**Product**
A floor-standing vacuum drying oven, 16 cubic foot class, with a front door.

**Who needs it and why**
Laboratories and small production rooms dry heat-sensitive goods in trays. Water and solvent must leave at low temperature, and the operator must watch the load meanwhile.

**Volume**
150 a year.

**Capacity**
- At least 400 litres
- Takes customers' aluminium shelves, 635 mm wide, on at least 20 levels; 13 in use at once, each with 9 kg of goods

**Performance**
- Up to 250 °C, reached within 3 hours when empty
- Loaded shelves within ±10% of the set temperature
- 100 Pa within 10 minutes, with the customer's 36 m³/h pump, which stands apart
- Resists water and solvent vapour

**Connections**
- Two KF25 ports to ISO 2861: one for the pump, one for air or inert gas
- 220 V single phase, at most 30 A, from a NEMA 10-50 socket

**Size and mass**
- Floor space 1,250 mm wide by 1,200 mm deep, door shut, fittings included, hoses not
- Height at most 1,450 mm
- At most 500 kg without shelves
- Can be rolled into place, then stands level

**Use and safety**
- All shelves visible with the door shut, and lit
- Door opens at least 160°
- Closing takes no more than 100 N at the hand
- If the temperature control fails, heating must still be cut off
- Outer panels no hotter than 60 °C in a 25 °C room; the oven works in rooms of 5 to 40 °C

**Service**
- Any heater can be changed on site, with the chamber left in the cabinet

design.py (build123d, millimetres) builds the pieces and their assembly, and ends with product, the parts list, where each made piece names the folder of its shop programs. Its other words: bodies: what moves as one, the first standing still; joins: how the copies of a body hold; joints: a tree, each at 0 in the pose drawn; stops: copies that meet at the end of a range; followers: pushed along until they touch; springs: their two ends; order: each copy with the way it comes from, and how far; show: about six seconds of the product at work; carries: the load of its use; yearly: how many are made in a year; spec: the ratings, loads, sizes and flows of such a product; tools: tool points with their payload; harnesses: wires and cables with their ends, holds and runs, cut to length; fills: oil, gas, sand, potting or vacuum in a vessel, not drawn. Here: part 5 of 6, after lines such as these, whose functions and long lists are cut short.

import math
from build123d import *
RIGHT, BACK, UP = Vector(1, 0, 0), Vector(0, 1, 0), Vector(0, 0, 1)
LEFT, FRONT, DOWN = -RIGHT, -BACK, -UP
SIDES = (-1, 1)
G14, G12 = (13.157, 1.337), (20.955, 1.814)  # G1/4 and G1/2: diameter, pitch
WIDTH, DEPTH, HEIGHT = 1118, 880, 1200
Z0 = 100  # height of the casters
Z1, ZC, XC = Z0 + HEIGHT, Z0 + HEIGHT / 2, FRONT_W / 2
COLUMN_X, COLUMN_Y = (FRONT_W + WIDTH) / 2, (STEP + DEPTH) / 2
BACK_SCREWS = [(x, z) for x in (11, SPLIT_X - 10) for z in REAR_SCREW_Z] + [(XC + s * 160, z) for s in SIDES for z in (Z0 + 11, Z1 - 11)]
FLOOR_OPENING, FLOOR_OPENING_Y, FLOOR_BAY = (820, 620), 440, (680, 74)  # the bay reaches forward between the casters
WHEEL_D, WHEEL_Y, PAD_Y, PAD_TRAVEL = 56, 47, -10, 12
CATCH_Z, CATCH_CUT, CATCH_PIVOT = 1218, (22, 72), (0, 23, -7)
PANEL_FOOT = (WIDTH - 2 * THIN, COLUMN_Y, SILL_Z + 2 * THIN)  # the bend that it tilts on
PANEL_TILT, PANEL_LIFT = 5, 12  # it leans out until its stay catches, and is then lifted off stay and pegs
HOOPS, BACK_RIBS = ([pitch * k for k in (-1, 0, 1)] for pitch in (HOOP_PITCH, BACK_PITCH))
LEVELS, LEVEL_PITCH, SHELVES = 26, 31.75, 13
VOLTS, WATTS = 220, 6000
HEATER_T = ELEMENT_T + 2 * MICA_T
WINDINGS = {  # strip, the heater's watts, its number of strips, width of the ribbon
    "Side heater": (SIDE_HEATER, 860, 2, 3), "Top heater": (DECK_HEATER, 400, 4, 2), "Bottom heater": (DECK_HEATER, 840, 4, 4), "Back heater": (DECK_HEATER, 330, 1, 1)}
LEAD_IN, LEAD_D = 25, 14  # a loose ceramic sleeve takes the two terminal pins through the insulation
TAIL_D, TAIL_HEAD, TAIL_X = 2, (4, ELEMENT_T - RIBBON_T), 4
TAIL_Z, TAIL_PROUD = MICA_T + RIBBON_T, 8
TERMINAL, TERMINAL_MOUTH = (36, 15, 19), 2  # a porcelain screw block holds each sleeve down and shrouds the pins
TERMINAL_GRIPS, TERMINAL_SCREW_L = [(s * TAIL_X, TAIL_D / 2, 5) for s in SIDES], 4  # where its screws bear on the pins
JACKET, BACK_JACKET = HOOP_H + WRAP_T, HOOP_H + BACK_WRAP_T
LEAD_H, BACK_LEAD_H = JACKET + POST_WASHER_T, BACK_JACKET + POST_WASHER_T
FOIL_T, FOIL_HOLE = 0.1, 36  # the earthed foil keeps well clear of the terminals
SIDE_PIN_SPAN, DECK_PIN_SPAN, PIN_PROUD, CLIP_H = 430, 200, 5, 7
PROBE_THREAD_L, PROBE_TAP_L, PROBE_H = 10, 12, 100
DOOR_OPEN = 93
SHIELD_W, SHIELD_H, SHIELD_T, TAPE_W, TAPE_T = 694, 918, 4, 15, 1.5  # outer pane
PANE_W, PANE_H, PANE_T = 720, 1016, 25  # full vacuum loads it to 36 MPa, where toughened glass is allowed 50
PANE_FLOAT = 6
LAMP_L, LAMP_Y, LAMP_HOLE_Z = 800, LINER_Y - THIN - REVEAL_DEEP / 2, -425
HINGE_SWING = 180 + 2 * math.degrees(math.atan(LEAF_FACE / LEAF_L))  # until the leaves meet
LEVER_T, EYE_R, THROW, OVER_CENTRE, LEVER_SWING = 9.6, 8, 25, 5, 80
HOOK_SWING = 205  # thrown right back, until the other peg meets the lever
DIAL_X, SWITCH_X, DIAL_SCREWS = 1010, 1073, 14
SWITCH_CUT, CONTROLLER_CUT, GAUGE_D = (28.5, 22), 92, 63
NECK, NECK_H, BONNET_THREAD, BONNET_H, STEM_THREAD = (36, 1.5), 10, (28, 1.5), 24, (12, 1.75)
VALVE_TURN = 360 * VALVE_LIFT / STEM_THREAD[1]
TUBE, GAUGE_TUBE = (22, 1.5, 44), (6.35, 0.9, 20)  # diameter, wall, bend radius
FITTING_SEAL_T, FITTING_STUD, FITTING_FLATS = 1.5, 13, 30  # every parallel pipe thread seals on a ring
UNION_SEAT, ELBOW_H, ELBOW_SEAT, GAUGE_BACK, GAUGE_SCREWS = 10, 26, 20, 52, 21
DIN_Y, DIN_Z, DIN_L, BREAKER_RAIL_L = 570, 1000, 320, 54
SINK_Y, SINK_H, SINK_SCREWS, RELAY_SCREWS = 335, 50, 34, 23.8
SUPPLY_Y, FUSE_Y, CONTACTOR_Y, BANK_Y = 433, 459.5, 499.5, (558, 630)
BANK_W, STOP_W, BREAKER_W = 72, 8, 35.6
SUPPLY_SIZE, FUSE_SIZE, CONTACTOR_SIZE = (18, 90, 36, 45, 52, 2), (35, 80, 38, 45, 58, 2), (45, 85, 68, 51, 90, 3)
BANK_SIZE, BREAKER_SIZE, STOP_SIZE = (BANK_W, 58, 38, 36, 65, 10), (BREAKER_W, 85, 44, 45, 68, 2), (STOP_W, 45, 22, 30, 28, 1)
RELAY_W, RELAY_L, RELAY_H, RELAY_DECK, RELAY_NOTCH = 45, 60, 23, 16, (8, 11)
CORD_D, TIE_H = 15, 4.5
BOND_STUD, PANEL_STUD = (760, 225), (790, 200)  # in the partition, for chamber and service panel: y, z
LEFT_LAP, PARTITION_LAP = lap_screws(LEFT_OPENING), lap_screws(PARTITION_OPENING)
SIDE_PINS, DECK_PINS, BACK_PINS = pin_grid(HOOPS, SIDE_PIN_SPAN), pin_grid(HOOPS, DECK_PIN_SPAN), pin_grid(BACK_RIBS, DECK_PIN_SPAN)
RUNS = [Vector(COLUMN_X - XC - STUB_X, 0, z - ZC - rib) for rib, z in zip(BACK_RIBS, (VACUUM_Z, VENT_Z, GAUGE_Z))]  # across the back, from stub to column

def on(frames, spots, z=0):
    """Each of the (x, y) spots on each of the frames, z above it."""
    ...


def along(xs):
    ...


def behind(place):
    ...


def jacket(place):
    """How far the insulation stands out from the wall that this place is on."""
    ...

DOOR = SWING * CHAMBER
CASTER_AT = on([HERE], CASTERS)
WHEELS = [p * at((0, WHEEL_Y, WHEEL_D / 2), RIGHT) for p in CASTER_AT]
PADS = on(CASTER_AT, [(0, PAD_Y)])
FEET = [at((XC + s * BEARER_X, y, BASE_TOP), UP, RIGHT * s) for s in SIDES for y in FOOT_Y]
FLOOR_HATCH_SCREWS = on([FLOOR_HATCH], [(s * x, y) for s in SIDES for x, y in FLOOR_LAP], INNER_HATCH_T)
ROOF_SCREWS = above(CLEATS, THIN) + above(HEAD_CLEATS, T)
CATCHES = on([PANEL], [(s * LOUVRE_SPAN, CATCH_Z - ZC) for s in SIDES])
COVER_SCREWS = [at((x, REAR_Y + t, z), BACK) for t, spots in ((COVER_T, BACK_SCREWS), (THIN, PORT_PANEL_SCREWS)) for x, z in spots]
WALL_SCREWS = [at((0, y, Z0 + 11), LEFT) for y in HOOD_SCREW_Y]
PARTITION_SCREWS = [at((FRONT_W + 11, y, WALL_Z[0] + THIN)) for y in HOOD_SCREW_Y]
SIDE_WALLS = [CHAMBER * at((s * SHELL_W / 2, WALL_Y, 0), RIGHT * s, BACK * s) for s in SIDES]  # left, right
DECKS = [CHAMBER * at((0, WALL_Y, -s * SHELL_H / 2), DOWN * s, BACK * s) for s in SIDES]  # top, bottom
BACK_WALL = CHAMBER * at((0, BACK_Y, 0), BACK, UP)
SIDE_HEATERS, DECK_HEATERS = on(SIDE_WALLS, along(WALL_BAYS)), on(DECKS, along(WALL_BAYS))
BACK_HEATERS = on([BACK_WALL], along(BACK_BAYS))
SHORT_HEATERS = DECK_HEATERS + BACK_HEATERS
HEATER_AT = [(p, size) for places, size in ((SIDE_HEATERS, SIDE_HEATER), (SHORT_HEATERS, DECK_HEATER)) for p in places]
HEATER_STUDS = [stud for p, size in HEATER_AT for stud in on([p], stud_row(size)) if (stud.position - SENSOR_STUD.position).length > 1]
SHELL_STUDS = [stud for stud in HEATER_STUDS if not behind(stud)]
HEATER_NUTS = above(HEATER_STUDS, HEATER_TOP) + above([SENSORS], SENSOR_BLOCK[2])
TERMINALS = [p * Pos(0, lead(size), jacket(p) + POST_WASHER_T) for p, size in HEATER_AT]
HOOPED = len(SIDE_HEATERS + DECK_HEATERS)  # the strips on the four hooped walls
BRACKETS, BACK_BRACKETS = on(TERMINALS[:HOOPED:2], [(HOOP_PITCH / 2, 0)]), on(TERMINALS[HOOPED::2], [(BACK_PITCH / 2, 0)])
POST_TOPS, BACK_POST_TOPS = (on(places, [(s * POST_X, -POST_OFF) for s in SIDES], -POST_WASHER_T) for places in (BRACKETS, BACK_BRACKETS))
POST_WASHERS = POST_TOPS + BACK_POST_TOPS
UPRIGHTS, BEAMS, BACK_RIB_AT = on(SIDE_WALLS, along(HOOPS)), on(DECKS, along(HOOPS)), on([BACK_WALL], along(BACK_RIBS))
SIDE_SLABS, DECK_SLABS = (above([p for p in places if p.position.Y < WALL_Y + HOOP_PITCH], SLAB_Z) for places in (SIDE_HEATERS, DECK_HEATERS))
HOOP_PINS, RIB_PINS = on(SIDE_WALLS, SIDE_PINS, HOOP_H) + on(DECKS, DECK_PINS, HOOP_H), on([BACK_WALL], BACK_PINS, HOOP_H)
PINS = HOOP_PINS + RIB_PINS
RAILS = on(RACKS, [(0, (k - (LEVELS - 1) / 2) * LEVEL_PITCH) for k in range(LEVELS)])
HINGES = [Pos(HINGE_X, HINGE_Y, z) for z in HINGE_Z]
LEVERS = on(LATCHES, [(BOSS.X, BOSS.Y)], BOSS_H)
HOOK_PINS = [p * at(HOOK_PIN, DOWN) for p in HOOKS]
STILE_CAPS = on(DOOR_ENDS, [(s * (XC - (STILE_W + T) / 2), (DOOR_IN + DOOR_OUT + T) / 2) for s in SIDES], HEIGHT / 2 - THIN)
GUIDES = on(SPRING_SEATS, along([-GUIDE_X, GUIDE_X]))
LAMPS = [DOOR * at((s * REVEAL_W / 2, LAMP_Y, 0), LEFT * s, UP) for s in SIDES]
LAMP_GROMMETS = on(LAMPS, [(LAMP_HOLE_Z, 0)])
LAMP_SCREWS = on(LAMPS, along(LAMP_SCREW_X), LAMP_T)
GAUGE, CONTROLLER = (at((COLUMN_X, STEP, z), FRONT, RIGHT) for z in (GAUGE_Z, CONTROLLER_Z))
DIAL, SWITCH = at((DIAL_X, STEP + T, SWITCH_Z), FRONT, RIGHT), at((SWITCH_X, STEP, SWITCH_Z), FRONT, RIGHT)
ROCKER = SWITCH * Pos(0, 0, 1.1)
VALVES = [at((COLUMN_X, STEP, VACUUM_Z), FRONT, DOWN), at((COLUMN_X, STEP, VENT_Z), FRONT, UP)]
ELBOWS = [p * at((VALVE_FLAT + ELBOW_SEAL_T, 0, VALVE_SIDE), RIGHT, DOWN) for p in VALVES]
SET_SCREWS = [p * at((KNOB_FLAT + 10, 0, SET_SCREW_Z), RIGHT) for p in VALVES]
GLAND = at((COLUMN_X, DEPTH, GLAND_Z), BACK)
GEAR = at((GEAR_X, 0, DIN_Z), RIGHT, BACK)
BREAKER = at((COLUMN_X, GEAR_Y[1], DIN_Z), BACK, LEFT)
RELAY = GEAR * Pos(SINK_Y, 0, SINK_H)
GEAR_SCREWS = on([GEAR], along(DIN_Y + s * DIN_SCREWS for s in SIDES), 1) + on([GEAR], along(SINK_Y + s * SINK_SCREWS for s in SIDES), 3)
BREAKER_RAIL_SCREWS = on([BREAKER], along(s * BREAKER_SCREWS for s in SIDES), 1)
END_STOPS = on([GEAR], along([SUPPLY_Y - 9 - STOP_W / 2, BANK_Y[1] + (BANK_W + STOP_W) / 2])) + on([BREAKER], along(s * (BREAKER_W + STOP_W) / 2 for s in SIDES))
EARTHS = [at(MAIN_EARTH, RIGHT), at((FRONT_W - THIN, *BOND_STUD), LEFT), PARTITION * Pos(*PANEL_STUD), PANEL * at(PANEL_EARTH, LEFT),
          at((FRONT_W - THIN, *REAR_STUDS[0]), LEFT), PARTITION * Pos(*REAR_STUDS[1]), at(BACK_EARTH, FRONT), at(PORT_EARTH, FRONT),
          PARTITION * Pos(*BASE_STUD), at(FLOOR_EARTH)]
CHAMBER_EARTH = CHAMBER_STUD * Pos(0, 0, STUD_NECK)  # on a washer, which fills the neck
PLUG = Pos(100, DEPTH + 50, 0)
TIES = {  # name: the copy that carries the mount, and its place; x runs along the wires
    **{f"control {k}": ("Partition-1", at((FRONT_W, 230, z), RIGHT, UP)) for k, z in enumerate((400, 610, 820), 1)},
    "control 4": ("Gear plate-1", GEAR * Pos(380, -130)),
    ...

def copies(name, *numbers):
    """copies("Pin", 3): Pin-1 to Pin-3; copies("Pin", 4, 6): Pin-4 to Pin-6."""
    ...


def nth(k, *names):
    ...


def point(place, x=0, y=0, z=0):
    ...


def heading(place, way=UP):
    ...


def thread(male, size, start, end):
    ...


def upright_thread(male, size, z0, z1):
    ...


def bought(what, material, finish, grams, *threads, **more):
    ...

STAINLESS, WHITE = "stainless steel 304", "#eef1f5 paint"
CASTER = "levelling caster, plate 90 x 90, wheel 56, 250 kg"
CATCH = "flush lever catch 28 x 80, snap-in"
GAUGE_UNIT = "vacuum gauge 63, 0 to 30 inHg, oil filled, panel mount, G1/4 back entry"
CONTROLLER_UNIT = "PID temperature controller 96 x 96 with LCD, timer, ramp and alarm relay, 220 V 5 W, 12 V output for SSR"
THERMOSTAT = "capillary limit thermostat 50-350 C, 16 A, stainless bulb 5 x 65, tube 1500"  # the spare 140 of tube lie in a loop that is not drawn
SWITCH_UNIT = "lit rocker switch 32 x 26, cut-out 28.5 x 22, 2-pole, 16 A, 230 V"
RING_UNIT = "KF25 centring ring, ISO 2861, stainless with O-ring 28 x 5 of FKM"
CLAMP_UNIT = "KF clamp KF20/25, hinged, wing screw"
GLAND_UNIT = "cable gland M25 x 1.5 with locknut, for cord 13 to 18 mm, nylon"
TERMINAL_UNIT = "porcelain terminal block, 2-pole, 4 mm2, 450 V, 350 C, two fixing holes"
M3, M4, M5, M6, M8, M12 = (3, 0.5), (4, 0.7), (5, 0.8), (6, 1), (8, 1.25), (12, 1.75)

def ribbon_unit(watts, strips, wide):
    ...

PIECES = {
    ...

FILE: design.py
    "Caster wheel": bought(CASTER, "PA6", "black plastic", 80),
    "Caster thumbwheel": bought(CASTER, "zinc steel", "#a8231b plastic", 90, upright_thread(True, M12, 18, 50 + PAD_TRAVEL)),
    "Caster pad": bought(CASTER, "rubber NBR", "black rubber", 60),
    "Catch housing": bought(CATCH, "zinc", "#6b6a60 paint", 45),
    "Catch lever": bought(CATCH, "zinc", "#55554c paint", 40),
    "Sealing pane": bought(f"toughened glass {PANE_W} x {PANE_H} x {PANE_T}, edges ground, heat soaked", "glass", "clear", 45720),
    "Outer pane": bought(f"toughened glass {SHIELD_W} x {SHIELD_H} x {SHIELD_T}, edges ground", "glass", "clear", 6370),
    "LED bar": bought(f"LED light bar {LAMP_L} x 12 for oven doors, white, 12 V 5 W, potted in silicone, 120 C, with PTFE leads", "aluminium", "aluminium", 90),

    "Wall elbow": bought(f"compression union elbow for {TUBE[0]} mm tube, stainless", "stainless steel 316", "stainless", 350),
    "Gauge wall union": bought("weld-in compression fitting for 1/4 inch tube, stainless", "stainless steel 316", "stainless", 21),
    "Valve union": bought(f"compression fitting G1/2 male to {TUBE[0]} mm tube, stainless", "stainless steel 316", "stainless", 160, upright_thread(True, G12, 0, -FITTING_STUD)),
    "Valve elbow": bought(f"positionable compression elbow G1/2 male to {TUBE[0]} mm tube, stainless", "stainless steel 316", "stainless", 310,
                          upright_thread(True, G12, 0, -FITTING_STUD)),
    "Fitting support ring": bought("support washer 26 x 30 x 1.5 for G1/2 stud ends, stainless", "stainless steel 316", "stainless", 2.1),
    "Elbow support ring": bought("retaining ring 24 x 28 x 2 for adjustable G1/2 stud ends, stainless", "stainless steel 316", "stainless", 2.6),
    "Gauge sealing ring": bought("flat sealing ring for G1/4 gauge stems, 5.2 x 11 x 1.5, copper", "copper", "copper", 1),
    "Gauge union": bought("compression fitting G1/4 female to 1/4 inch tube, stainless", "stainless steel 316", "stainless", 45, upright_thread(False, G14, 0, -12)),
    "Centring ring": bought(RING_UNIT, STAINLESS, "stainless", 7.6),
    "Centring seal": bought(RING_UNIT, "rubber FKM", "black rubber", 3.8),
    "KF clamp": bought(CLAMP_UNIT, "aluminium", "aluminium", 40, thread(True, M5, [35.5, 0, 0], [35.5, 13, 0])),
    "KF clamp jaw": bought(CLAMP_UNIT, "aluminium", "aluminium", 26, thread(False, M5, [35.5, 1, 0], [35.5, 9, 0])),
    "Hose nozzle": bought("KF25 hose nozzle for 25 mm hose, stainless", STAINLESS, "stainless", 90),
    "Inlet filter": bought("KF25 inlet filter, sintered stainless element", STAINLESS, "stainless", 160),
    "Gauge case": bought(GAUGE_UNIT, STAINLESS, "chrome", 190, upright_thread(True, G14, -GAUGE_BACK, 13 - GAUGE_BACK),
                         *[thread(False, M4, [s * GAUGE_SCREWS, 0, -26], [s * GAUGE_SCREWS, 0, -19.5]) for s in SIDES]),
    "Gauge dial": bought(GAUGE_UNIT, "aluminium", "white paint", 8),
    "Gauge needle": bought(GAUGE_UNIT, "aluminium", "black paint", 0.4),
    "Gauge window": bought(GAUGE_UNIT, "PC", "clear", 7),
    "Gauge clamp": bought(GAUGE_UNIT, "zinc steel", "zinc steel", 30),

    **{name: ribbon_unit(*winding) for name, (_, *winding) in WINDINGS.items()},
    **{name: bought(f"twin-bore ceramic insulating tube {LEAD_D} x {height - HEATER_T:.0f}, steatite", "ceramic steatite", "#d9d2bf plastic", round(0.38 * (height - HEATER_T)))
       for name, height in (("Heater sleeve", LEAD_H), ("Back heater sleeve", BACK_LEAD_H))},
    "Heater terminal": bought(TERMINAL_UNIT, "ceramic steatite", "#d9d2bf plastic", 27, *[thread(False, M3, [x, y, z], [x, y + TERMINAL_SCREW_L, z]) for x, y, z in TERMINAL_GRIPS]),
    "Terminal screw": bought(TERMINAL_UNIT, "brass", "chrome", 0.2, upright_thread(True, M3, 0, TERMINAL_SCREW_L)),
    "Controller case": bought(CONTROLLER_UNIT, "ABS V0", "black plastic", 290),
    "Controller display": bought(CONTROLLER_UNIT, "acrylic", "#1258ff plastic", 3),
    "Controller key": bought(CONTROLLER_UNIT, "PET", "#8494ad plastic", 0.1),
    "Controller clamp": bought(CONTROLLER_UNIT, "ABS V0", "grey plastic", 12),
    "Thermostat body": bought(THERMOSTAT, "ceramic steatite", "light grey plastic", 65, *[thread(False, M4, [s * DIAL_SCREWS, 0, 0], [s * DIAL_SCREWS, 0, -6.5]) for s in SIDES]),
    "Thermostat spindle": bought(THERMOSTAT, "zinc steel", "zinc steel", 6),
    "Thermostat bulb": bought(THERMOSTAT, STAINLESS, "stainless", 22),
    "Thermostat knob": bought("thermostat knob 52 with scale, for shaft 6 mm D", "PA6", "black plastic", 18),
    "Switch housing": bought(SWITCH_UNIT, "PA6", "black plastic", 11),
    "Switch rocker": bought(SWITCH_UNIT, "PC", "#0fae86 plastic", 4),
    "Temperature probe": bought(f"screw-in temperature probe Pt100, M8 x 10, neck {PROBE_H}, cable, 400 C", STAINLESS, "stainless", 40, upright_thread(True, M8, 0, -PROBE_THREAD_L)),
    "DIN rail": bought(f"top-hat rail 35 x 7.5, {DIN_L} long", "zinc steel", "zinc steel", 115),
    "Breaker rail": bought(f"top-hat rail 35 x 7.5, {BREAKER_RAIL_L} long", "zinc steel", "zinc steel", 25),
    "Rail end stop": bought("screw-clamp end stop for 35 mm rail", "PA6-GF30 V0", "grey plastic", 10),
    "LED supply": bought("rail power supply 220 V to 12 V 1.25 A 15 W", "PC V0", "dark grey plastic", 78),
    "Control fuse": bought("rail fuse holder 2-pole with fuses 10 x 38, 2 A 250 V", "PA6-GF30 V0", "light grey plastic", 120),
    "Contactor": bought("contactor 3-pole 40 A AC-1, coil 220 V AC", "PA6-GF30 V0", "light grey plastic", 370),
    "Heater fuse block": bought("rail fuse block, 10 ways with fuses 5 x 20, 6.3 A 250 V ceramic, common feed 10 mm2 57 A", "PA6-GF30 V0", "dark grey plastic", 210),
    "Circuit breaker": bought("miniature circuit breaker with toggle, 2-pole C32, 240 V, 6 kA", "PA6-GF30 V0", "light grey plastic", 210),
    "Relay heat sink": bought("heat sink for solid state relay 80 x 100 x 50, 1.1 K/W", "aluminium", "aluminium", 320,
                              *[thread(False, M4, [0, s * RELAY_SCREWS, SINK_H], [0, s * RELAY_SCREWS, SINK_H - 8]) for s in SIDES]),
    "Solid state relay": bought("zero-crossing solid state relay 60 A 280 V AC, input 4 to 32 V DC", "PBT-GF30 V0", "black plastic", 110),
    "Relay cover": bought("clip-on finger guard 45 x 60, clear", "PC V0", "clear", 5),
    "Interlock switch": bought("safety door switch 31 x 96, two forced-opening contacts, 240 V 3 A, with gland and leads", "PA6-GF30 V0", "red plastic", 110),
    "Interlock tongue": bought("flat operating tongue 16 x 3 for a guard door, stainless", STAINLESS, "stainless", 17),
    "Tie mount": bought("self-adhesive cable tie mount 19 x 19", "PA6", "white plastic", 0.8),
    "Mains plug": bought("moulded angle plug NEMA 10-50P, 250 V 50 A", "PVC", "black plastic", 150),
    "Cord gland": bought(GLAND_UNIT, "PA6", "black plastic", 20, upright_thread(True, (25, 1.5), 0, -9)),
    "Gland nut": bought(GLAND_UNIT, "PA6", "black plastic", 3, upright_thread(False, (25, 1.5), 0, 6)),
}

# ---- what moves
PAIR, FOUR = (1, 2), (1, 2, 3, 4)
LATCH_NAMES, VALVE_NAMES, CATCH_NAMES = ("lower", "upper"), ("vacuum valve", "vent valve"), ("front catch", "rear catch")
KNOBS, PANE_LUGS = nth(1, "Vacuum knob", "Vent knob"), nth(1, "Slotted lug", "Retainer lug")
INWARD, EDGEWARD = heading(DOOR, BACK), heading(DOOR, RIGHT)  # out of the door's inner face; out of its latch edge

BODIES = {
    "cabinet": ["Floor-1"],
    "door": [*nth(1, "Door skin", "Door liner", "Outer pane", "Door grommet"), "Hinge bar-2", *copies("Lamp screw", len(LAMP_SCREWS)),
             *[c for k in PAIR for c in nth(k, "Door stile", "Door rail", "Spring block", "Hole plug", "Window reveal", "LED bar", "Lamp grommet", "Latch base",
                                            "Lever wave washer", "Lever pivot screw")],
             *[c for k in FOUR for c in nth(k, "Stile cap", "Glazing tape", "Glazing cross tape", "Pane buffer", "Pane spring", "Pane guide screw")],
             *copies("Liner screw", 12), *copies("Hinge door leaf", 3), *copies("Hinge bush", 6), *copies("Hinge screw", 10, 18),
             *copies("Latch backing", 2), *copies("Latch screw", 9, 16), *copies("Tie mount", len(TIES) - 2, len(TIES))],
    "pane": ["Sealing pane-1", *copies("Pane cushion", 2), *copies("Pane retainer", 2), *PANE_LUGS],
    **{f"{name} lever": nth(k, "Latch lever", "Latch grip") for k, name in zip(PAIR, LATCH_NAMES)},
    **{f"{name} hook": nth(k, "Latch hook", "Hook pivot screw") for k, name in zip(PAIR, LATCH_NAMES)},
    **{name: [knob, *nth(k, "Valve stem", "Valve disc", "Disc screw", "Stem seal", "Knob set screw")] for k, name, knob in zip(PAIR, VALVE_NAMES, KNOBS)},
    "needle": ["Gauge needle-1"],
    "limit dial": nth(1, "Thermostat spindle", "Thermostat knob"),
    "rocker": ["Switch rocker-1"],
    "service panel": [*nth(1, "Service panel", "Panel stay", "Tongue bracket", "Interlock tongue"), *copies("Tongue screw", 2), *copies("Catch housing", 2),
                      "Earth stud-4", "Earth nut-5"],
    **{name: nth(k, "Catch lever") for k, name in zip(PAIR, CATCH_NAMES)},
    **{f"caster {k}": nth(k, "Caster body") for k in FOUR},
    **{f"wheel {k}": nth(k, "Caster wheel") for k in FOUR},
    **{f"pad {k}": nth(k, "Caster thumbwheel", "Caster pad") for k in FOUR},
}


def joint(name, kind, base, moves, where, axis, span=None, **more):
    return {"name": name, "type": kind, "on": base, "moves": moves, "at": where, "axis": axis, **({"range": span} if span else {}), **more}


def latches(angle):
    return {f"{name} lever": angle for name in LATCH_NAMES}


PAD_TURN = 360 * PAD_TRAVEL / M12[1]
JOINTS = [
    joint("door", "hinge", "cabinet", "door", HINGES[1].position, UP, [DOOR_OPEN - HINGE_SWING, DOOR_OPEN], holds_by="hand", after=latches(LEVER_SWING)),
    joint("pane float", "slide", "door", "pane", GUIDES[0].position, -INWARD, [0, PANE_FLOAT]),
    *[joint(f"{name} lever", "hinge", "door", f"{name} lever", p.position, -EDGEWARD, [0, LEVER_SWING], holds_by=nth(k, "Lever wave washer", "Latch lever"))
      for k, name, p in zip(PAIR, LATCH_NAMES, LEVERS)],
    *[joint(f"{name} hook", "hinge", f"{name} lever", f"{name} hook", p.position, EDGEWARD, [0, HOOK_SWING], holds_by="hand") for name, p in zip(LATCH_NAMES, HOOK_PINS)],
    *[joint(name, "screw", "cabinet", name, p.position, FRONT, [0, VALVE_TURN], pitch=STEM_THREAD[1]) for name, p in zip(VALVE_NAMES, VALVES)],
    joint("needle", "hinge", "cabinet", "needle", GAUGE.position, FRONT, [0, 270], holds_by="load"),
    joint("limit dial", "hinge", "cabinet", "limit dial", DIAL.position, BACK, [0, 270], holds_by=nth(1, "Thermostat body", "Thermostat spindle")),
    joint("power switch", "hinge", "cabinet", "rocker", ROCKER.position, UP, [0, 16], holds_by=nth(1, "Switch housing", "Switch rocker")),
    joint("service panel", "hinge", "cabinet", "service panel", PANEL_FOOT, BACK, [0, PANEL_TILT],  # it has no hinge, but rocks on its lower bend over two pegs
          lifts_off=True, holds_by="hand", after=dict.fromkeys(CATCH_NAMES, 90)),
    *[joint(name, "hinge", "service panel", name, point(p, *CATCH_PIVOT), FRONT, [0, 90], holds_by=nth(k, "Catch housing", "Catch lever"))
      for k, name, p in zip(PAIR, CATCH_NAMES, CATCHES)],
    *[joint(f"swivel {k}", "hinge", "cabinet", f"caster {k}", point(p, z=84), UP) for k, p in zip(FOUR, CASTER_AT)],
    *[joint(f"wheel {k}", "hinge", f"caster {k}", f"wheel {k}", p.position, RIGHT) for k, p in zip(FOUR, WHEELS)],
    *[joint(f"pad {k}", "screw", f"caster {k}", f"pad {k}", point(p, z=36), DOWN, [0, PAD_TURN], pitch=M12[1]) for k, p in zip(FOUR, PADS)],
]

STOPS = [{"joint": name, "at": value, "between": pair} for name, value, pair in [
    ("door", DOOR_OPEN, nth(1, "Sealing pane", "Door gasket")),
    ("door", DOOR_OPEN - HINGE_SWING, nth(2, "Hinge door leaf", "Hinge frame leaf")),
    ("service panel", PANEL_TILT, nth(1, "Panel stay", "Stay keeper")),
    ("pane float", 0, ["Retainer lug-1", "Pane guide screw-3"]),
    ("pane float", PANE_FLOAT, nth(1, "Pane retainer", "Pane buffer")),
    *[(f"{name} lever", angle, nth(k, "Latch lever", "Latch base")) for k, name in zip(PAIR, LATCH_NAMES) for angle in (0, LEVER_SWING)],
    *[(f"{name} hook", angle, nth(k, "Latch hook", "Latch lever")) for k, name in zip(PAIR, LATCH_NAMES) for angle in (0, HOOK_SWING)],
    *[(name, 0, nth(k, "Valve disc", "Valve body")) for k, name in zip(PAIR, VALVE_NAMES)],
    *[(name, VALVE_TURN, nth(k, "Valve stem", "Valve bonnet")) for k, name in zip(PAIR, VALVE_NAMES)],
]]


# ---- what holds together
def joined(how, parts, to):
    """Each of the parts to one copy, or each to its own."""
    return [[a, b, how] for a, b in zip(parts, [to] * len(parts) if isinstance(to, str) else to)]


def shell_under(place):
    return "Chamber back-1" if behind(place) else "Chamber half-1" if place.position.Z > ZC else "Chamber half-2"


def heater_copies(k):
    """The layers of the k-th strip: bed, cards, ribbon, pins, cover, sleeve."""
    wall, n = [(wall, n + 1) for wall, places in (("Side", SIDE_HEATERS), ("Deck", SHORT_HEATERS)) for n in range(len(places))][k - 1]
    kind, m = ("Heater", k) if k <= HOOPED else ("Back heater", k - HOOPED)
    return (f"{wall} heater bed-{n}", copies(f"{wall} heater card", 2 * n - 1, 2 * n), RIBBONS[k - 1],
            copies(f"{kind} pin", 2 * m - 1, 2 * m), f"{wall} heater cover-{n}", f"{kind} sleeve-{m}")


def heater_joins(k):
    """The wound ribbon is shut in between the mica; the pins' heads are resistance welded to its ends."""
    bed, cards, ribbon, pins, cover, _ = heater_copies(k)
    return [*joined("weld", pins, ribbon), *joined("glue", cards, bed), *joined("glue", cards, cover)]  # the glue is refractory cement


RIBBONS = [*copies("Side heater", 8), *copies("Top heater", 4), *copies("Bottom heater", 4), *copies("Back heater", 4)]
STRIPS = range(1, len(RIBBONS) + 1)
HEATERS = [(k, k + strips - 1, round(watts / VOLTS, 1)) for name, (_, watts, strips, _) in WINDINGS.items()  # first strip, last strip, amps
           for k in [k for k in STRIPS if RIBBONS[k - 1].startswith(name)][::strips]]
STIFFENERS = [*copies("Hoop upright", 6), *copies("Hoop beam", 6), *copies("Back rib", 3)]
PIN_SEATS = [STIFFENERS[k + HOOPS.index(x)] for k in range(0, len(STIFFENERS), len(HOOPS)) for x, _ in SIDE_PINS]
PIN_COPIES = copies("Insulation pin", len(HOOP_PINS)) + copies("Back insulation pin", len(RIB_PINS))
FOILS = [*copies("Side foil", 2), *nth(1, "Top foil", "Front bottom foil", "Rear bottom foil", "Back foil")]
WRAPS = [*copies("Side wrap", 2), *nth(2, "Top wrap", "Front bottom wrap", "Rear bottom wrap"), "Back wrap-1"]
CHAMBER_TUBES = nth(1, "Vacuum tube", "Vent tube")
JOINS = [
    # base and hood: MIG on the tubes, TIG ground flush on the outer seams, spot welds on ribs and brackets
    *joined("weld", copies("Caster seat", 4), ["Base bearer-1", "Base bearer-2", "Base rear tube-1", "Base rear tube-1"]),
    *joined("weld", copies("Base bearer", 2), "Base cross tube-1"),
    *joined("weld", copies("Base bearer", 2), "Base rear tube-1"),
    *joined("weld", copies("Caster seat", 4), "Floor-1"),
    *joined("weld", nth(1, "Partition", "Panel head", "Interlock bracket", "Stay keeper"), "Head tie-1"),
    *joined("weld", copies("Panel rib", 3) + copies("Roof cleat", len(ROOF_SCREWS)), "Roof-1"),
    ["Stay keeper-1", "Panel head-1", "weld"],
    *[[rail, post, "weld"] for rail in nth(1, "Panel sill", "Panel head") for post in nth(1, "Control column", "Rear post")],
    *joined("weld", nth(1, "Left wall", "Partition", "Hinge bar"), "Front surround-1"),
    ["Control column-1", "Partition-1", "weld"],
    *joined("press", copies("Gear stud", 4) + [f"Earth stud-{k}" for k in (2, 3, 5, 6, 9)], "Partition-1"),  # studs and pegs clinch the sheet
    *joined("weld", nth(1, "Tongue bracket", "Panel stay"), "Service panel-1"),
    *joined("press", [f"Earth stud-{k}" for k in (1, 4, 7, 8, 10)], nth(1, "Rear post", "Service panel", "Back panel", "Port panel", "Floor")),
    *joined("weld", copies("Panel rib", 4, 6), nth(1, "Left hatch", "Left hatch", "Floor hatch")),
    *joined("press", copies("Panel peg", 2), "Panel sill-1"),
    *joined("crimp", copies("Rivet nut", 4), ["Base bearer-1"] * 2 + ["Base bearer-2"] * 2),
    *joined("snap", copies("Catch housing", 2), "Service panel-1"),
    # chamber: TIG, vacuum-tight from inside, the two long seams and the lip's ground flush; hoops and ribs stitched outside, but unbroken round the corners;
    # two spot welds on the foot of each heater stud; the earth stud and the pins by capacitor discharge
    *joined("weld", ["Chamber half-2", "Chamber back-1", "Gasket lip-1", *copies("Hoop upright", 6), *copies("Hoop beam", 3)], "Chamber half-1"),
    *joined("weld", ["Chamber back-1", "Gasket lip-1", "Probe boss-1", *copies("Hoop upright", 6), *copies("Hoop beam", 4, 6)], "Chamber half-2"),
    ["Gasket lip-1", "Chamber flange-1", "weld"],
    *[[f"Hoop upright-{i + 1}", f"Hoop beam-{k + 1}", "weld"] for i, a in enumerate(UPRIGHTS) for k, b in enumerate(BEAMS) if abs(a.position.Y - b.position.Y) < 1],
    *joined("weld", [*copies("Back rib", 3), *copies("Wall stub", 2), "Gauge stub-1"], "Chamber back-1"),
    ["Gauge wall union-1", "Gauge stub-1", "weld"],
    *joined("weld", copies("Lifting eye", 2), ["Hoop beam-1", "Hoop beam-3"]),
    *joined("weld", copies("Chamber foot", 4), ["Hoop beam-4", "Hoop beam-6"] * 2),
    ["Chamber earth stud-1", "Chamber foot-4", "weld"],
    *joined("weld", copies("Heater stud", len(HEATER_STUDS)), map(shell_under, HEATER_STUDS)),
    *[join for k in STRIPS for join in heater_joins(k)],
    ["Sensor stud-1", "Chamber back-1", "weld"],
    ["Bulb well-1", "Sensor block-1", "press"],
    *joined("glue", copies("Heat break", 2), "Chamber flange-1"),  # silicone adhesive, until the surround's screws clamp them
    *joined("glue", FOILS, WRAPS),  # all over, with water glass; the foil tape on the seams is not drawn
    *joined("weld", PIN_COPIES, PIN_SEATS),
    *joined("clamp", copies("Insulation clip", len(PINS)), PIN_COPIES),
    *joined("weld", copies("Shelf rail", 2 * LEVELS), map(shell_under, RAILS)),  # close spot welds, through which the wall heats the shelves
    ["Door gasket-1", "Gasket lip-1", "press"],  # pushed on by hand
    # door: TIG and plug welds; the glass is bedded in silicone adhesive
    *joined("weld", [*copies("Door stile", 2), *copies("Door rail", 2), *copies("Stile cap", 4), "Hinge bar-2", *copies("Latch backing", 2)], "Door skin-1"),
    *[[rail, stile, "weld"] for rail in copies("Door rail", 2) for stile in copies("Door stile", 2)],
    *joined("weld", copies("Spring block", 2), copies("Door rail", 2)),
    *joined("weld", PANE_LUGS, copies("Pane retainer", 2)),
    *joined("glue", copies("Pane cushion", 2), copies("Pane retainer", 2)),
    *joined("glue", copies("Pane cushion", 2), "Sealing pane-1"),
    *joined("weld", copies("Window reveal", 2), "Door liner-1"),
    *joined("glue", copies("Glazing tape", 4) + copies("Glazing cross tape", 4), "Outer pane-1"),
    *joined("glue", copies("Glazing tape", 2) + copies("Glazing cross tape", 2), "Door skin-1"),
    *joined("glue", copies("LED bar", 2), copies("Window reveal", 2)),
    *joined("glue", copies("Pane buffer", 4), "Door liner-1"),
    *joined("snap", copies("Hole plug", 2), "Door liner-1"),
    *joined("press", copies("Hinge bush", 6), sorted(copies("Hinge door leaf", 3) * 2)),
    *joined("press", copies("Hinge pin", 3), copies("Hinge frame leaf", 3)),
    *joined("overmould", copies("Latch grip", 2), copies("Latch lever", 2)),
    *joined("crimp", copies("Wall elbow", 2) + copies("Valve union", 2), CHAMBER_TUBES * 2),
    *joined("crimp", copies("Wall elbow", 2), copies("Wall stub", 2)),
    *joined("crimp", copies("Valve elbow", 2), copies("Port tube", 2)),
    *joined("crimp", nth(1, "Gauge wall union", "Gauge union"), "Gauge tube-1"),
    *joined("weld", copies("KF25 port", 2), copies("Port tube", 2)),
    *joined("clamp", copies("KF clamp", 2) * 2, [*copies("KF25 port", 2), "Hose nozzle-1", "Inlet filter-1"]),
    # electrics
    ["Thermostat knob-1", "Thermostat spindle-1", "press"],  # pushed onto the flat by hand
    ["Switch housing-1", "Control column-1", "snap"],
    ["Relay cover-1", "Solid state relay-1", "snap"],
    *joined("glue", copies("Tie mount", len(TIES)), [copy for copy, _ in TIES.values()]),
    *joined("clamp", copies("Rail end stop", 4), ["DIN rail-1"] * 2 + ["Breaker rail-1"] * 2),
]


# ---- order of assembly
def put(names, way=None, travel=40, **more):
    names = [names] if isinstance(names, str) else names
    return {"put": names, **({"from": way, "travel": travel} if way is not None else {}), **more}


def put_each(name, places, travel=40, first=1):
    """Steps that bring each copy in along its own z; those that come the same way share a step."""
    ways = {}
    for k, place in enumerate(places, first):
        ways.setdefault(tuple(round(v, 6) + 0 for v in heading(place)), []).append(f"{name}-{k}")
    return [put(names, way, travel) for way, names in ways.items()]


def put_ties(*carriers):
    return [put(f"Tie mount-{k}", heading(place), 60) for k, (copy, place) in enumerate(TIES.values(), 1) if copy in carriers]


def group(name, *steps):
    return {"group": name, "steps": list(steps)}


def heater_steps(k):
    bed, cards, ribbon, pins, cover, _ = heater_copies(k)
    out = heading(HEATER_AT[k - 1][0])
    return [group(f"heater strip {k}", put(cards), put(ribbon, in_place="wound"), put(bed, -out), put(pins, out), put(cover, out, OVER_PINS)),
            put(f"@heater strip {k}", out, 90)]


def terminal_steps(k, bracket, place):
    """The k-th bracket takes its two blocks on the bench, and goes over the pins after their sleeves."""
    strips, side = (2 * k - 1, 2 * k), heading(place, BACK)
    return [group(f"terminals {k}", put(bracket), *[put([f"Heater terminal-{n}", *copies("Terminal screw", 2 * n - 1, 2 * n)], side, 20) for n in strips],
                  put(copies("Block screw", 4 * k - 3, 4 * k), side)),
            put([heater_copies(n)[-1] for n in strips], heading(place), OVER_PINS), put(f"@terminals {k}", heading(place), 20)]


OVER_PINS = LEAD_H + 2 * TAIL_PROUD
BRACKET_COPIES = copies("Terminal bracket", len(BRACKETS)) + copies("Back terminal bracket", len(BACK_BRACKETS))

BASE_STEPS = [
    put("Floor-1"), put("Earth stud-10", DOWN),
    group("base frame", put("Base rear tube-1"), put(copies("Base bearer", 2), FRONT), put("Base cross tube-1", UP, 60), put(copies("Caster seat", 4), DOWN)),
    put("@base frame", UP, 80),
    put(copies("Rivet nut", 4), UP),
    *[put(nth(k, "Caster plate", "Caster body", "Caster wheel", "Caster thumbwheel", "Caster pad"), DOWN) for k in FOUR],
    put(copies("Caster washer", 16), DOWN, 20), put(copies("Caster bolt", 16), DOWN, 20),
]

CHAMBER_STEPS = [
    group("chamber",
          put("Chamber half-2"), put("Chamber half-1", UP), *put_each("Heater stud", SHELL_STUDS), *put_each("Shelf rail", RAILS),  # spot welded while both ends are open
          group("back wall", put("Chamber back-1"), put(["Sensor stud-1", *copies("Heater stud", len(SHELL_STUDS) + 1, len(HEATER_STUDS))], BACK)),
          put("@back wall", BACK), put("Chamber flange-1", FRONT),
          put("Gasket lip-1", FRONT), put("Probe boss-1", RIGHT),
          put([*copies("Wall stub", 2), "Gauge stub-1"], BACK), put("Gauge wall union-1", BACK),
          *put_each("Hoop upright", UPRIGHTS), *put_each("Hoop beam", BEAMS, 60), put(copies("Back rib", 3), BACK, 90),
          put(copies("Lifting eye", 2), UP), put(copies("Chamber foot", 4), DOWN),
          *put_each("Insulation pin", HOOP_PINS), *put_each("Back insulation pin", RIB_PINS),
          put("Chamber earth stud-1", BACK),  # the last welds; the seat is now faced
          *put_each("Bracket post", POST_TOPS), *put_each("Back bracket post", BACK_POST_TOPS),
          *[step for k in STRIPS for step in heater_steps(k)],
          *put_each("Side heater plate", SIDE_HEATERS, OVER_PINS), *put_each("Deck heater plate", DECK_HEATERS, OVER_PINS), *put_each("Back heater plate", BACK_HEATERS, OVER_PINS),
          group("sensor block", put("Sensor block-1"), put("Bulb well-1", BACK)), put("@sensor block", BACK, 90),
          *put_each("Heater nut", HEATER_NUTS, 60),
          *put_each("Deck heater slab", DECK_SLABS, 90), *put_each("Rear deck slab", DECKS, 90),
          *put_each("Side heater slab", SIDE_SLABS, 90), *put_each("Rear side slab", SIDE_WALLS, 90), put("Back slab-1", BACK, 90),
          *put_each("Side underlay", SIDE_WALLS, 90), *put_each("Side wrap", SIDE_WALLS, 90),
          *[put(f"{name}-{k}", way, 90) for k in PAIR for name, way in (("Top wrap", UP), ("Front bottom wrap", DOWN), ("Rear bottom wrap", DOWN))], put("Back wrap-1", BACK, 90),
          *put_each("Side foil", SIDE_WALLS), put("Top foil-1", UP, 90), put("Front bottom foil-1", DOWN), put("Rear bottom foil-1", DOWN), put("Back foil-1", BACK),
          *put_each("Insulation clip", PINS, 10), *put_each("Post washer", POST_WASHERS, 10),
          *[step for k, pair in enumerate(zip(BRACKET_COPIES, BRACKETS + BACK_BRACKETS), 1) for step in terminal_steps(k, *pair)], *put_each("Post bolt", POST_WASHERS, 30),
          put("Temperature probe-1", RIGHT, OVER_PINS), put(copies("Heat break", 2), FRONT)),
    put(copies("Foot pad", 4), UP),
    put("@chamber", UP, 200),  # by crane, on its eyes, onto the open base
    *[put(f"Foot {name}-{k}", path=[UP * 40, heading(p, RIGHT) * 40]) for name in ("washer", "bolt") for k, p in zip(FOUR, FEET)],
    put("Earth washer-1", BACK, 20), put("Earth nut-1", BACK, 20),
]

HOOD_STEPS = [
    group("hood",
          put("Front surround-1"), put("Hinge bar-1", RIGHT),
          group("partition", put("Partition-1"), put(copies("Gear stud", 4) + [f"Earth stud-{k}" for k in (3, 6, 9)], LEFT),
                put(["Earth stud-2", "Earth stud-5"], RIGHT)),
          put("@partition", BACK),
          put("Left wall-1", LEFT), put("Control column-1", RIGHT),
          group("sill", put("Panel sill-1"), put(copies("Panel peg", 2), DOWN)),
          put("@sill", RIGHT), put("Panel head-1", RIGHT), put("Stay keeper-1", LEFT),
          group("rear post", put("Rear post-1"), put("Earth stud-1", LEFT)), put("@rear post", BACK),
          group("head tie", put("Head tie-1"), put("Interlock bracket-1", DOWN)),
          put("@head tie", UP, 120),
          put(copies("Keeper nut plate", 2), LEFT), put(copies("Latch keeper", 2), RIGHT), put(copies("Latch screw", 8), RIGHT),
          *put_ties("Partition-1", "Front surround-1"), put(["Heater grommet-1", *copies("Partition grommet", 2)], RIGHT, 10),
          put("Light socket-1", LEFT, 20), put("Socket nut-1", RIGHT, 20)),
    put("@hood", path=[FRONT * 25, UP * HEIGHT]),  # slung by its openings; it is lowered in front of the lip, and pushed back
    put(copies("Surround washer", 10), FRONT), put(copies("Surround screw", 10), FRONT), *put_each("Hood screw", WALL_SCREWS + PARTITION_SCREWS),
    put("Partition hatch-1", RIGHT, 180), put(copies("Partition hatch screw", len(PARTITION_LAP)), RIGHT),
]

CONTROL_STEPS = [
    *[step for k, name, elbow in zip(PAIR, VALVE_NAMES, ELBOWS) for step in (
        group(name, put(f"Valve stem-{k}"), put(f"Stem seal-{k}", FRONT, 70), put(f"Valve disc-{k}", BACK), put(f"Disc screw-{k}", BACK),
              put(f"Valve bonnet-{k}", FRONT, 70), put(f"Bonnet seal-{k}", BACK, 50), put(f"Valve body-{k}", BACK, 70),
              *[put(copy, BACK) for copy in nth(k, "Fitting support ring", "Fitting seal", "Valve union")],
              *[put(copy, heading(elbow)) for copy in nth(k, "Elbow support ring", "Elbow seal", "Valve elbow")]),
        put(f"@{name}", BACK, DEPTH))],
    put(copies("Valve nut", 2), FRONT, 60), put(KNOBS, FRONT), *put_each("Knob set screw", SET_SCREWS, 20),
    put(nth(1, "Gauge case", "Gauge dial", "Gauge needle", "Gauge window"), FRONT, 60), put("Gauge clamp-1", BACK, 60),
    put([*copies("Gauge screw", 2), "Gauge sealing ring-1"], BACK), put("Gauge union-1", BACK),
    put([*nth(1, "Controller case", "Controller display"), *copies("Controller key", 4)], FRONT, 90), put("Controller clamp-1", BACK, 90),
    put(nth(1, "Thermostat body", "Thermostat spindle", "Thermostat bulb"), BACK, DEPTH), put(copies("Thermostat screw", 2), FRONT), put("Thermostat knob-1", FRONT),
    put(nth(1, "Switch housing", "Switch rocker"), FRONT),
    put("Interlock switch-1", FRONT), put(copies("Interlock screw", 2), FRONT),
    *[step for k, tube, run in zip(PAIR, CHAMBER_TUBES, RUNS) for step in (
        group(f"chamber line {k}", put(tube), put(f"Wall elbow-{k}", -run.normalized())), put(f"@chamber line {k}", BACK, DEPTH))],
    put("Gauge tube-1", BACK, DEPTH),
    group("switchgear", put("Gear plate-1"), put(nth(1, "DIN rail", "Relay heat sink"), RIGHT), put("Breaker rail-1", BACK),
          *put_each("Gear screw", GEAR_SCREWS + BREAKER_RAIL_SCREWS, 60),
          put("Solid state relay-1", RIGHT), put(copies("Relay screw", 2), RIGHT), *put_ties("Gear plate-1"),
          *[put(name, path=[BACK * (DIN_Y + (DIN_L + BANK_W) / 2 + 1 - y), RIGHT * 130]) for name, y in (
              ("Rail end stop-1", END_STOPS[0].position.Y), ("LED supply-1", SUPPLY_Y), ("Control fuse-1", FUSE_Y), ("Contactor-1", CONTACTOR_Y),
              *zip(copies("Heater fuse block", 2), BANK_Y), ("Rail end stop-2", END_STOPS[1].position.Y))]),
    put(copies("Gear spacer", 4), RIGHT), put("@switchgear", RIGHT, 180), put(copies("Gear nut", 4), RIGHT),
    put("Earth washer-2", RIGHT, 20), *put_each("Earth nut", EARTHS[:3], 20, first=2), *put_each("Earth nut", EARTHS[4:6], 20, first=6),
    put("Earth nut-10", RIGHT, 20), put("Earth nut-11", path=[UP * 40, RIGHT * 100]),
    *[put(name, path=[RIGHT * x, BACK * 100]) for name, x in (("Circuit breaker-1", 45), ("Rail end stop-3", 10), ("Rail end stop-4", -10))],
    put("Relay cover-1", RIGHT),
    group("port panel", put("Port panel-1"), put(["Earth stud-8", "Cord gland-1"], BACK), put(["Earth nut-9", "Gland nut-1"], FRONT)),
    put("@port panel", BACK), put("Mains plug-1", BACK), put(copies("Cover screw", len(BACK_SCREWS) + 1, len(COVER_SCREWS)), BACK),
    put("Breaker cover-1", BACK), put(copies("Breaker cover screw", 4), BACK),
    *[step for k in PAIR for step in (group(f"port line {k}", put(f"KF25 port-{k}"), put(f"Port tube-{k}", FRONT)), put(f"@port line {k}", BACK, DEPTH))],
    put(copies("Port screw", 6), BACK),
    *[put(nth(k, "Centring ring", "Centring seal"), BACK) for k in PAIR],
    put(nth(1, "Hose nozzle", "Inlet filter"), BACK), put(copies("KF clamp jaw", 2), RIGHT), put(copies("KF clamp", 2), LEFT),  # the jaws swing shut on their hinge
]

DOOR_STEPS = [
    group("door",
          put("Door skin-1"), put(["Hinge bar-2", *copies("Latch backing", 2)], INWARD, 70), put(copies("Door stile", 2), INWARD, 70),
          put(copies("Door rail", 2), INWARD, 70), put("Spring block-1", INWARD, 70), put("Spring block-2", INWARD, 70), *put_each("Stile cap", STILE_CAPS),
          put("Door grommet-1", -EDGEWARD, 10), *put_ties("Door skin-1"),
          put(copies("Glazing tape", 2), INWARD, 70), put(copies("Glazing cross tape", 2), INWARD, 70), put("Outer pane-1", INWARD, 70),
          put(copies("Glazing tape", 3, 4), INWARD, 70), put(copies("Glazing cross tape", 3, 4), INWARD, 70),
          group("liner", put("Door liner-1"), *[put(name, -INWARD) for name in copies("Window reveal", 2)],
                *put_each("Lamp grommet", LAMP_GROMMETS), *put_each("LED bar", LAMPS), *put_each("Lamp screw", LAMP_SCREWS)),
          put("@liner", INWARD, 70),
          put(copies("Liner screw", 12) + copies("Hole plug", 2) + copies("Pane buffer", 4), INWARD),
          put(copies("Pane spring", 4), INWARD, 50),
          *[group(f"retainer {k}", put(f"Pane retainer-{k}"), put(lug, way), put(f"Pane cushion-{k}", -way)) for k, lug, way in zip(PAIR, PANE_LUGS, (UP, DOWN))],
          group("pane", put("Sealing pane-1"), put("@retainer 1", UP), put("@retainer 2", DOWN)),
          put("@pane", INWARD), put(copies("Pane guide screw", 4), INWARD, 60),
          *[step for k in PAIR for step in (
              put(f"Latch base-{k}", EDGEWARD), put(copies("Latch screw", 5 + 4 * k, 8 + 4 * k), EDGEWARD),
              group(f"lever {k}", put(f"Latch lever-{k}"), put(f"Latch grip-{k}", DOWN, 160),
                    put(f"Latch hook-{k}", EDGEWARD), put(f"Hook pivot screw-{k}", -EDGEWARD)),
              put(f"@lever {k}", EDGEWARD), put(f"Lever wave washer-{k}", EDGEWARD), put(f"Lever pivot screw-{k}", EDGEWARD))],
          *[step for k in (1, 2, 3) for step in (
              group(f"hinge {k}", put(f"Hinge door leaf-{k}"), put(f"Hinge bush-{2 * k - 1}", DOWN), put(f"Hinge bush-{2 * k}", UP),
                    put(f"Hinge frame leaf-{k}", BACK), put(f"Hinge pin-{k}", UP, 80)),
              put(f"@hinge {k}", -EDGEWARD))],
          put(copies("Hinge screw", 10, 18), -EDGEWARD)),
    put("@door", LEFT), put(copies("Hinge screw", 9), LEFT),
]

COVER_STEPS = [
    group("roof", put("Roof-1"), put(copies("Panel rib", 3) + copies("Roof cleat", len(ROOF_SCREWS)), DOWN)),
    put("@roof", UP, 70), *put_each("Roof screw", ROOF_SCREWS),
    group("left hatch", put("Left hatch-1"), put(copies("Panel rib", 4, 5), RIGHT)),
    put("@left hatch", LEFT), put(copies("Left hatch screw", len(LEFT_LAP)), LEFT),
    group("floor hatch", put("Floor hatch-1"), put("Panel rib-6", UP)),  # the rib covers the seam
    *[put(half, path=[DOWN * 30, way * FLOOR_OPENING[0] / 4, FRONT * DEPTH]) for half, way in (("@floor hatch", LEFT), ("Floor hatch-2", RIGHT))],
    put(copies("Floor hatch screw", len(FLOOR_HATCH_SCREWS)), DOWN, Z0),
]

CLOSING_STEPS = [
    put("Door gasket-1", FRONT),
    group("back panel", put("Back panel-1"), put("Earth stud-7", BACK), put("Earth nut-8", FRONT)),
    put("@back panel", BACK), put(copies("Cover screw", len(BACK_SCREWS)), BACK),
    group("service panel", put("Service panel-1"), put(nth(1, "Tongue bracket", "Panel stay"), LEFT), put("Earth stud-4", BACK), put("Earth nut-5", FRONT),
          put("Interlock tongue-1", UP, 20), put(copies("Tongue screw", 2), UP, 20)),
    put("@service panel", path=[UP * PANEL_LIFT, RIGHT * 60], turn={"at": PANEL_FOOT, "axis": BACK, "angle": PANEL_TILT}),
    *[put(nth(k, "Catch housing", "Catch lever"), RIGHT, turn={"at": point(p, y=CATCH_CUT[1] / 2 + 4), "axis": FRONT, "angle": 60}) for k, p in zip(PAIR, CATCHES)],
]


# ---- wiring
# Supply: 220 V, one phase, 27.3 A, by a cord 2 x 6 mm2 through the gland to the breaker (C32); the plug's third blade, a neutral, stays unconnected.
# Earth: a fixed conductor of 6 mm2 from the building to the stud outside on the rear post; from the welded hood, bonds to the chamber, the base and the three loose panels.
#   Roof and hatches are earthed by their screws, under which the sheet is left bare.
# Heat, 220 V 27.3 A, 6 mm2: breaker, contactor, L1 through the solid state relay, two fuse blocks, ten heaters in parallel, each on its own leads of 2.5 mm2
#   with a 6.3 A fuse in both; links put the strips of each in series.
# Control, 220 V, 2 A fuses, 0.75 mm2: the service panel's interlock in both poles, rocker switch, then controller, LED supply, and contactor coil in series
#   with limit thermostat and alarm contact. The controller ramps to 100, 200 and 250 C in 40, 95 and 150 minutes, so that the hoops keep up with the wall.
# Signals: Pt100 by a screened cable to the controller; 12 V 12 mA from the controller to the solid state relay.
# Light, 12 V 0.8 A: LED supply, along the surround to a socket behind the lower hinge; the door's own lead and plug, two LED bars.
def end(copy, by, place, spot, out, row=RIGHT, **more):
    return {"on": copy, "by": by, "at": point(place, *spot), "out": heading(place, out), "row": heading(place, row), **more}


def rail_end(copy, place, size, side, pitch, x=0, level=0.55, **more):
    """Terminals in the top (side 1) or the bottom of a rail device."""
    return end(copy, "ferrule", place, (x, side * size[1] / 2, 7.5 + level * size[2]), BACK * side, pitch=pitch, **more)


def controller_end(side, y):
    return end("Controller case-1", "ferrule", CONTROLLER, (side * (CONTROLLER_CUT / 2 - 6.3), y, -78), DOWN, BACK, pitch=7.6)


def relay_end(side, x, **more):
    return end("Solid state relay-1", "fork", RELAY, (x, side * 24.5, RELAY_DECK), BACK * side, **more)


def ring_end(copy, place, out):
    return {"on": copy, "by": "ring M5", "at": place.position, "out": out, "row": heading(place)}


def earth_end(k, out):
    return ring_end(f"Earth stud-{k}", EARTHS[k - 1], out)


def bond(name, after, cabinet, far, *run):
    return {"name": name, "after": after, "ends": {"cabinet": cabinet, "far": far}, "runs": [["cabinet", *run, "far"]],
            "wires": [["PE", "cabinet.1", "far.1", "6 mm2 silicone green-yellow"]]}


def ties(name, bundle, **more):
    return {key: {"tie": f"Tie mount-{k}", "at": point(place, z=TIE_H + bundle / 2), "along": heading(place, RIGHT), **more}
            for k, (key, (_, place)) in enumerate(TIES.items(), 1) if key.startswith(name)}


def taped(x, y, way, bundle):
    """Glass cloth tape on the back foil."""
    return {"by": "tape", "on": "Back foil-1", "at": point(BACK_WALL, x, y, BACK_JACKET + bundle / 2 + 1), "along": heading(BACK_WALL, way)}


def laced(wall, x, y, way, bundle=3):
    """An ETFE tie on the bridge of an insulation clip."""
    spot = point(FACES[wall], x, y, jacket(FACES[wall]) + FOIL_T + CLIP_H + bundle / 2)
    k = min(range(len(PINS)), key=lambda k: (PINS[k].position - spot).length)
    return {"tie": f"Insulation clip-{k + 1}", "at": spot, "along": heading(FACES[wall], way)}


def link(name, net, start, finish, length, colour):
    return {"name": name, "after": "@switchgear", "ends": {"a": start, "b": finish}, "runs": [["a", length, "b"]], "wires": [[net, "a.1", "b.1", f"6 mm2 {colour}", AMPS]]}


def pin_end(k):
    """The pole of a strip's terminal block that holds the k-th pin."""
    strip, pole = divmod(k - 1, 2)
    return end(f"Heater terminal-{strip + 1}", "screw", TERMINALS[strip], (SIDES[pole] * TAIL_X, 0, TERMINAL[2] - TERMINAL_MOUTH), UP)


def bent_over(k):
    """The k-th pin's lead is bent over its block toward the clips, to keep it off the cover."""
    strip, pole = divmod(k - 1, 2)
    return point(TERMINALS[strip], SIDES[pole] * TAIL_X, 20 if strip < len(SIDE_HEATERS) else -20, TERMINAL[2] + 7)


def series_link(k, amps):
    """From the k-th strip to the next, bent down close over the blocks."""
    a, b = pin_end(2 * k), pin_end(2 * k + 1)
    return {"name": f"Strip link {k}", "after": "Temperature probe-1", "ends": {"a": a, "b": b},
            "runs": [{"via": ["a", 216, *[pole["at"] + pole["out"] * 12 for pole in (a, b)], "b"], "dressed": True}], "wires": [[f"S{k}", "a.1", "b.1", HEATER_WIRE, amps]]}


AMPS, HEATER_WIRE = round(WATTS / VOLTS, 1), "2.5 mm2 PTFE white"
SUPPLY, FUSE, CONTACTOR, *BANKS = on([GEAR], along([SUPPLY_Y, FUSE_Y, CONTACTOR_Y, *BANK_Y]))
FACES = dict(zip(("left", "right", "top", "under", "back"), [*SIDE_WALLS, *DECKS, BACK_WALL]))
END_PINS = [pin for first, last, _ in HEATERS for pin in (2 * first - 1, 2 * last)]
HEATER_LEADS = [  # for each of those pins: free lengths and holds
    *[run for wall in ("left", "right") for run in ((145, f"{wall} 1", 232, wall), (145, wall), (145, wall), (145, f"{wall} 2", 232, wall))],
    (160, "top rear"), (150, "top front", 245, "top 3"), *[(150, f"under {k}", 245, "under") for k in PAIR],
    *[(length, f"back {k}") for k in (1, 2, 3) for length in (170, 160)], (150, "back 4"), (145, "back 4")]
CORES = [("L1", "black", AMPS), ("L2", "red", AMPS)]
LAMP_CORES = [(1, "+12V", "red"), (2, "0V", "black")]

HARNESSES = [
    {"name": "Cord", "after": "Mains plug-1",
     "ends": {"plug": end("Mains plug-1", "mould", PLUG, (60, 0, 13), RIGHT, BACK),
              "strip": {"by": "strip", "at": point(GLAND, z=-25), "along": FRONT},
              "breaker": rail_end("Circuit breaker-1", BREAKER, BREAKER_SIZE, -1, BREAKER_W / 2)},
     "holds": {"gland": {"by": "Cord gland-1", "at": point(GLAND, z=10), "along": FRONT}},
     "runs": [["plug", 1500, (850, DEPTH + 50, 150), (930, DEPTH + 70, 650), "gland", 35, "strip"], {"via": ["strip", 145, "breaker"], "cover": "sleeve"}],
     "cables": [{"kind": "2x6 cable", "d": CORD_D, "from": "plug", "to": "strip", "cores": [[net, str(k), str(k), colour, amps] for k, (net, colour, amps) in enumerate(CORES, 1)]}],
     "wires": [[net, f"strip.{k}", to, f"6 mm2 {colour}", amps] for k, (net, colour, amps), to in zip(PAIR, CORES, ("breaker.1", "breaker.2"))]},
    bond("Chamber bond", "Earth washer-1", {**earth_end(2, UP), "after": "Gear nut-1"}, ring_end("Chamber earth stud-1", CHAMBER_EARTH, RIGHT), 205),
    bond("Panel bond", "@back panel", earth_end(3, FRONT), earth_end(4, LEFT), 290, (COLUMN_X, 730, PANEL_STUD[1])),
    bond("Base bond", "Gear nut-1", earth_end(9, FRONT), earth_end(10, FRONT), 190),
    bond("Back bond", "Door gasket-1", earth_end(5, UP), earth_end(7, UP), 260),
    bond("Port bond", "Relay cover-1", earth_end(6, UP), earth_end(8, UP), 260),
    {"name": "Feed", "after": "Circuit breaker-1",
     "ends": {"breaker": rail_end("Circuit breaker-1", BREAKER, BREAKER_SIZE, 1, BREAKER_W / 2),
              "contactor": rail_end("Contactor-1", CONTACTOR, CONTACTOR_SIZE, 1, 28),
              "fuse": rail_end("Control fuse-1", FUSE, FUSE_SIZE, 1, 17.5)},
     "holds": ties("power", 9),
     "runs": [["breaker", 170, "power 1", 175, "power 2", 110, "contactor"], ["contactor", 80, "fuse"]],
     "wires": [wire for k, (net, colour, amps) in zip(PAIR, CORES) for wire in (
         [net, f"breaker.{k}", f"contactor.{k}", f"6 mm2 {colour}", amps], [net, f"contactor.{k}", f"fuse.{k}", f"6 mm2 {colour}", 0.3])]},
    link("Relay feed", "L1K", rail_end("Contactor-1", CONTACTOR, CONTACTOR_SIZE, -1, 28, -14, 0.8), relay_end(-1, 14), 175, "black"),
    link("Relay load", "H1", rail_end("Heater fuse block-1", BANKS[0], BANK_SIZE, -1, 6), relay_end(-1, -14), 310, "black"),
    link("Heater return", "H2", rail_end("Contactor-1", CONTACTOR, CONTACTOR_SIZE, -1, 28, 14, 0.8), rail_end("Heater fuse block-2", BANKS[1], BANK_SIZE, -1, 6), 160, "red"),
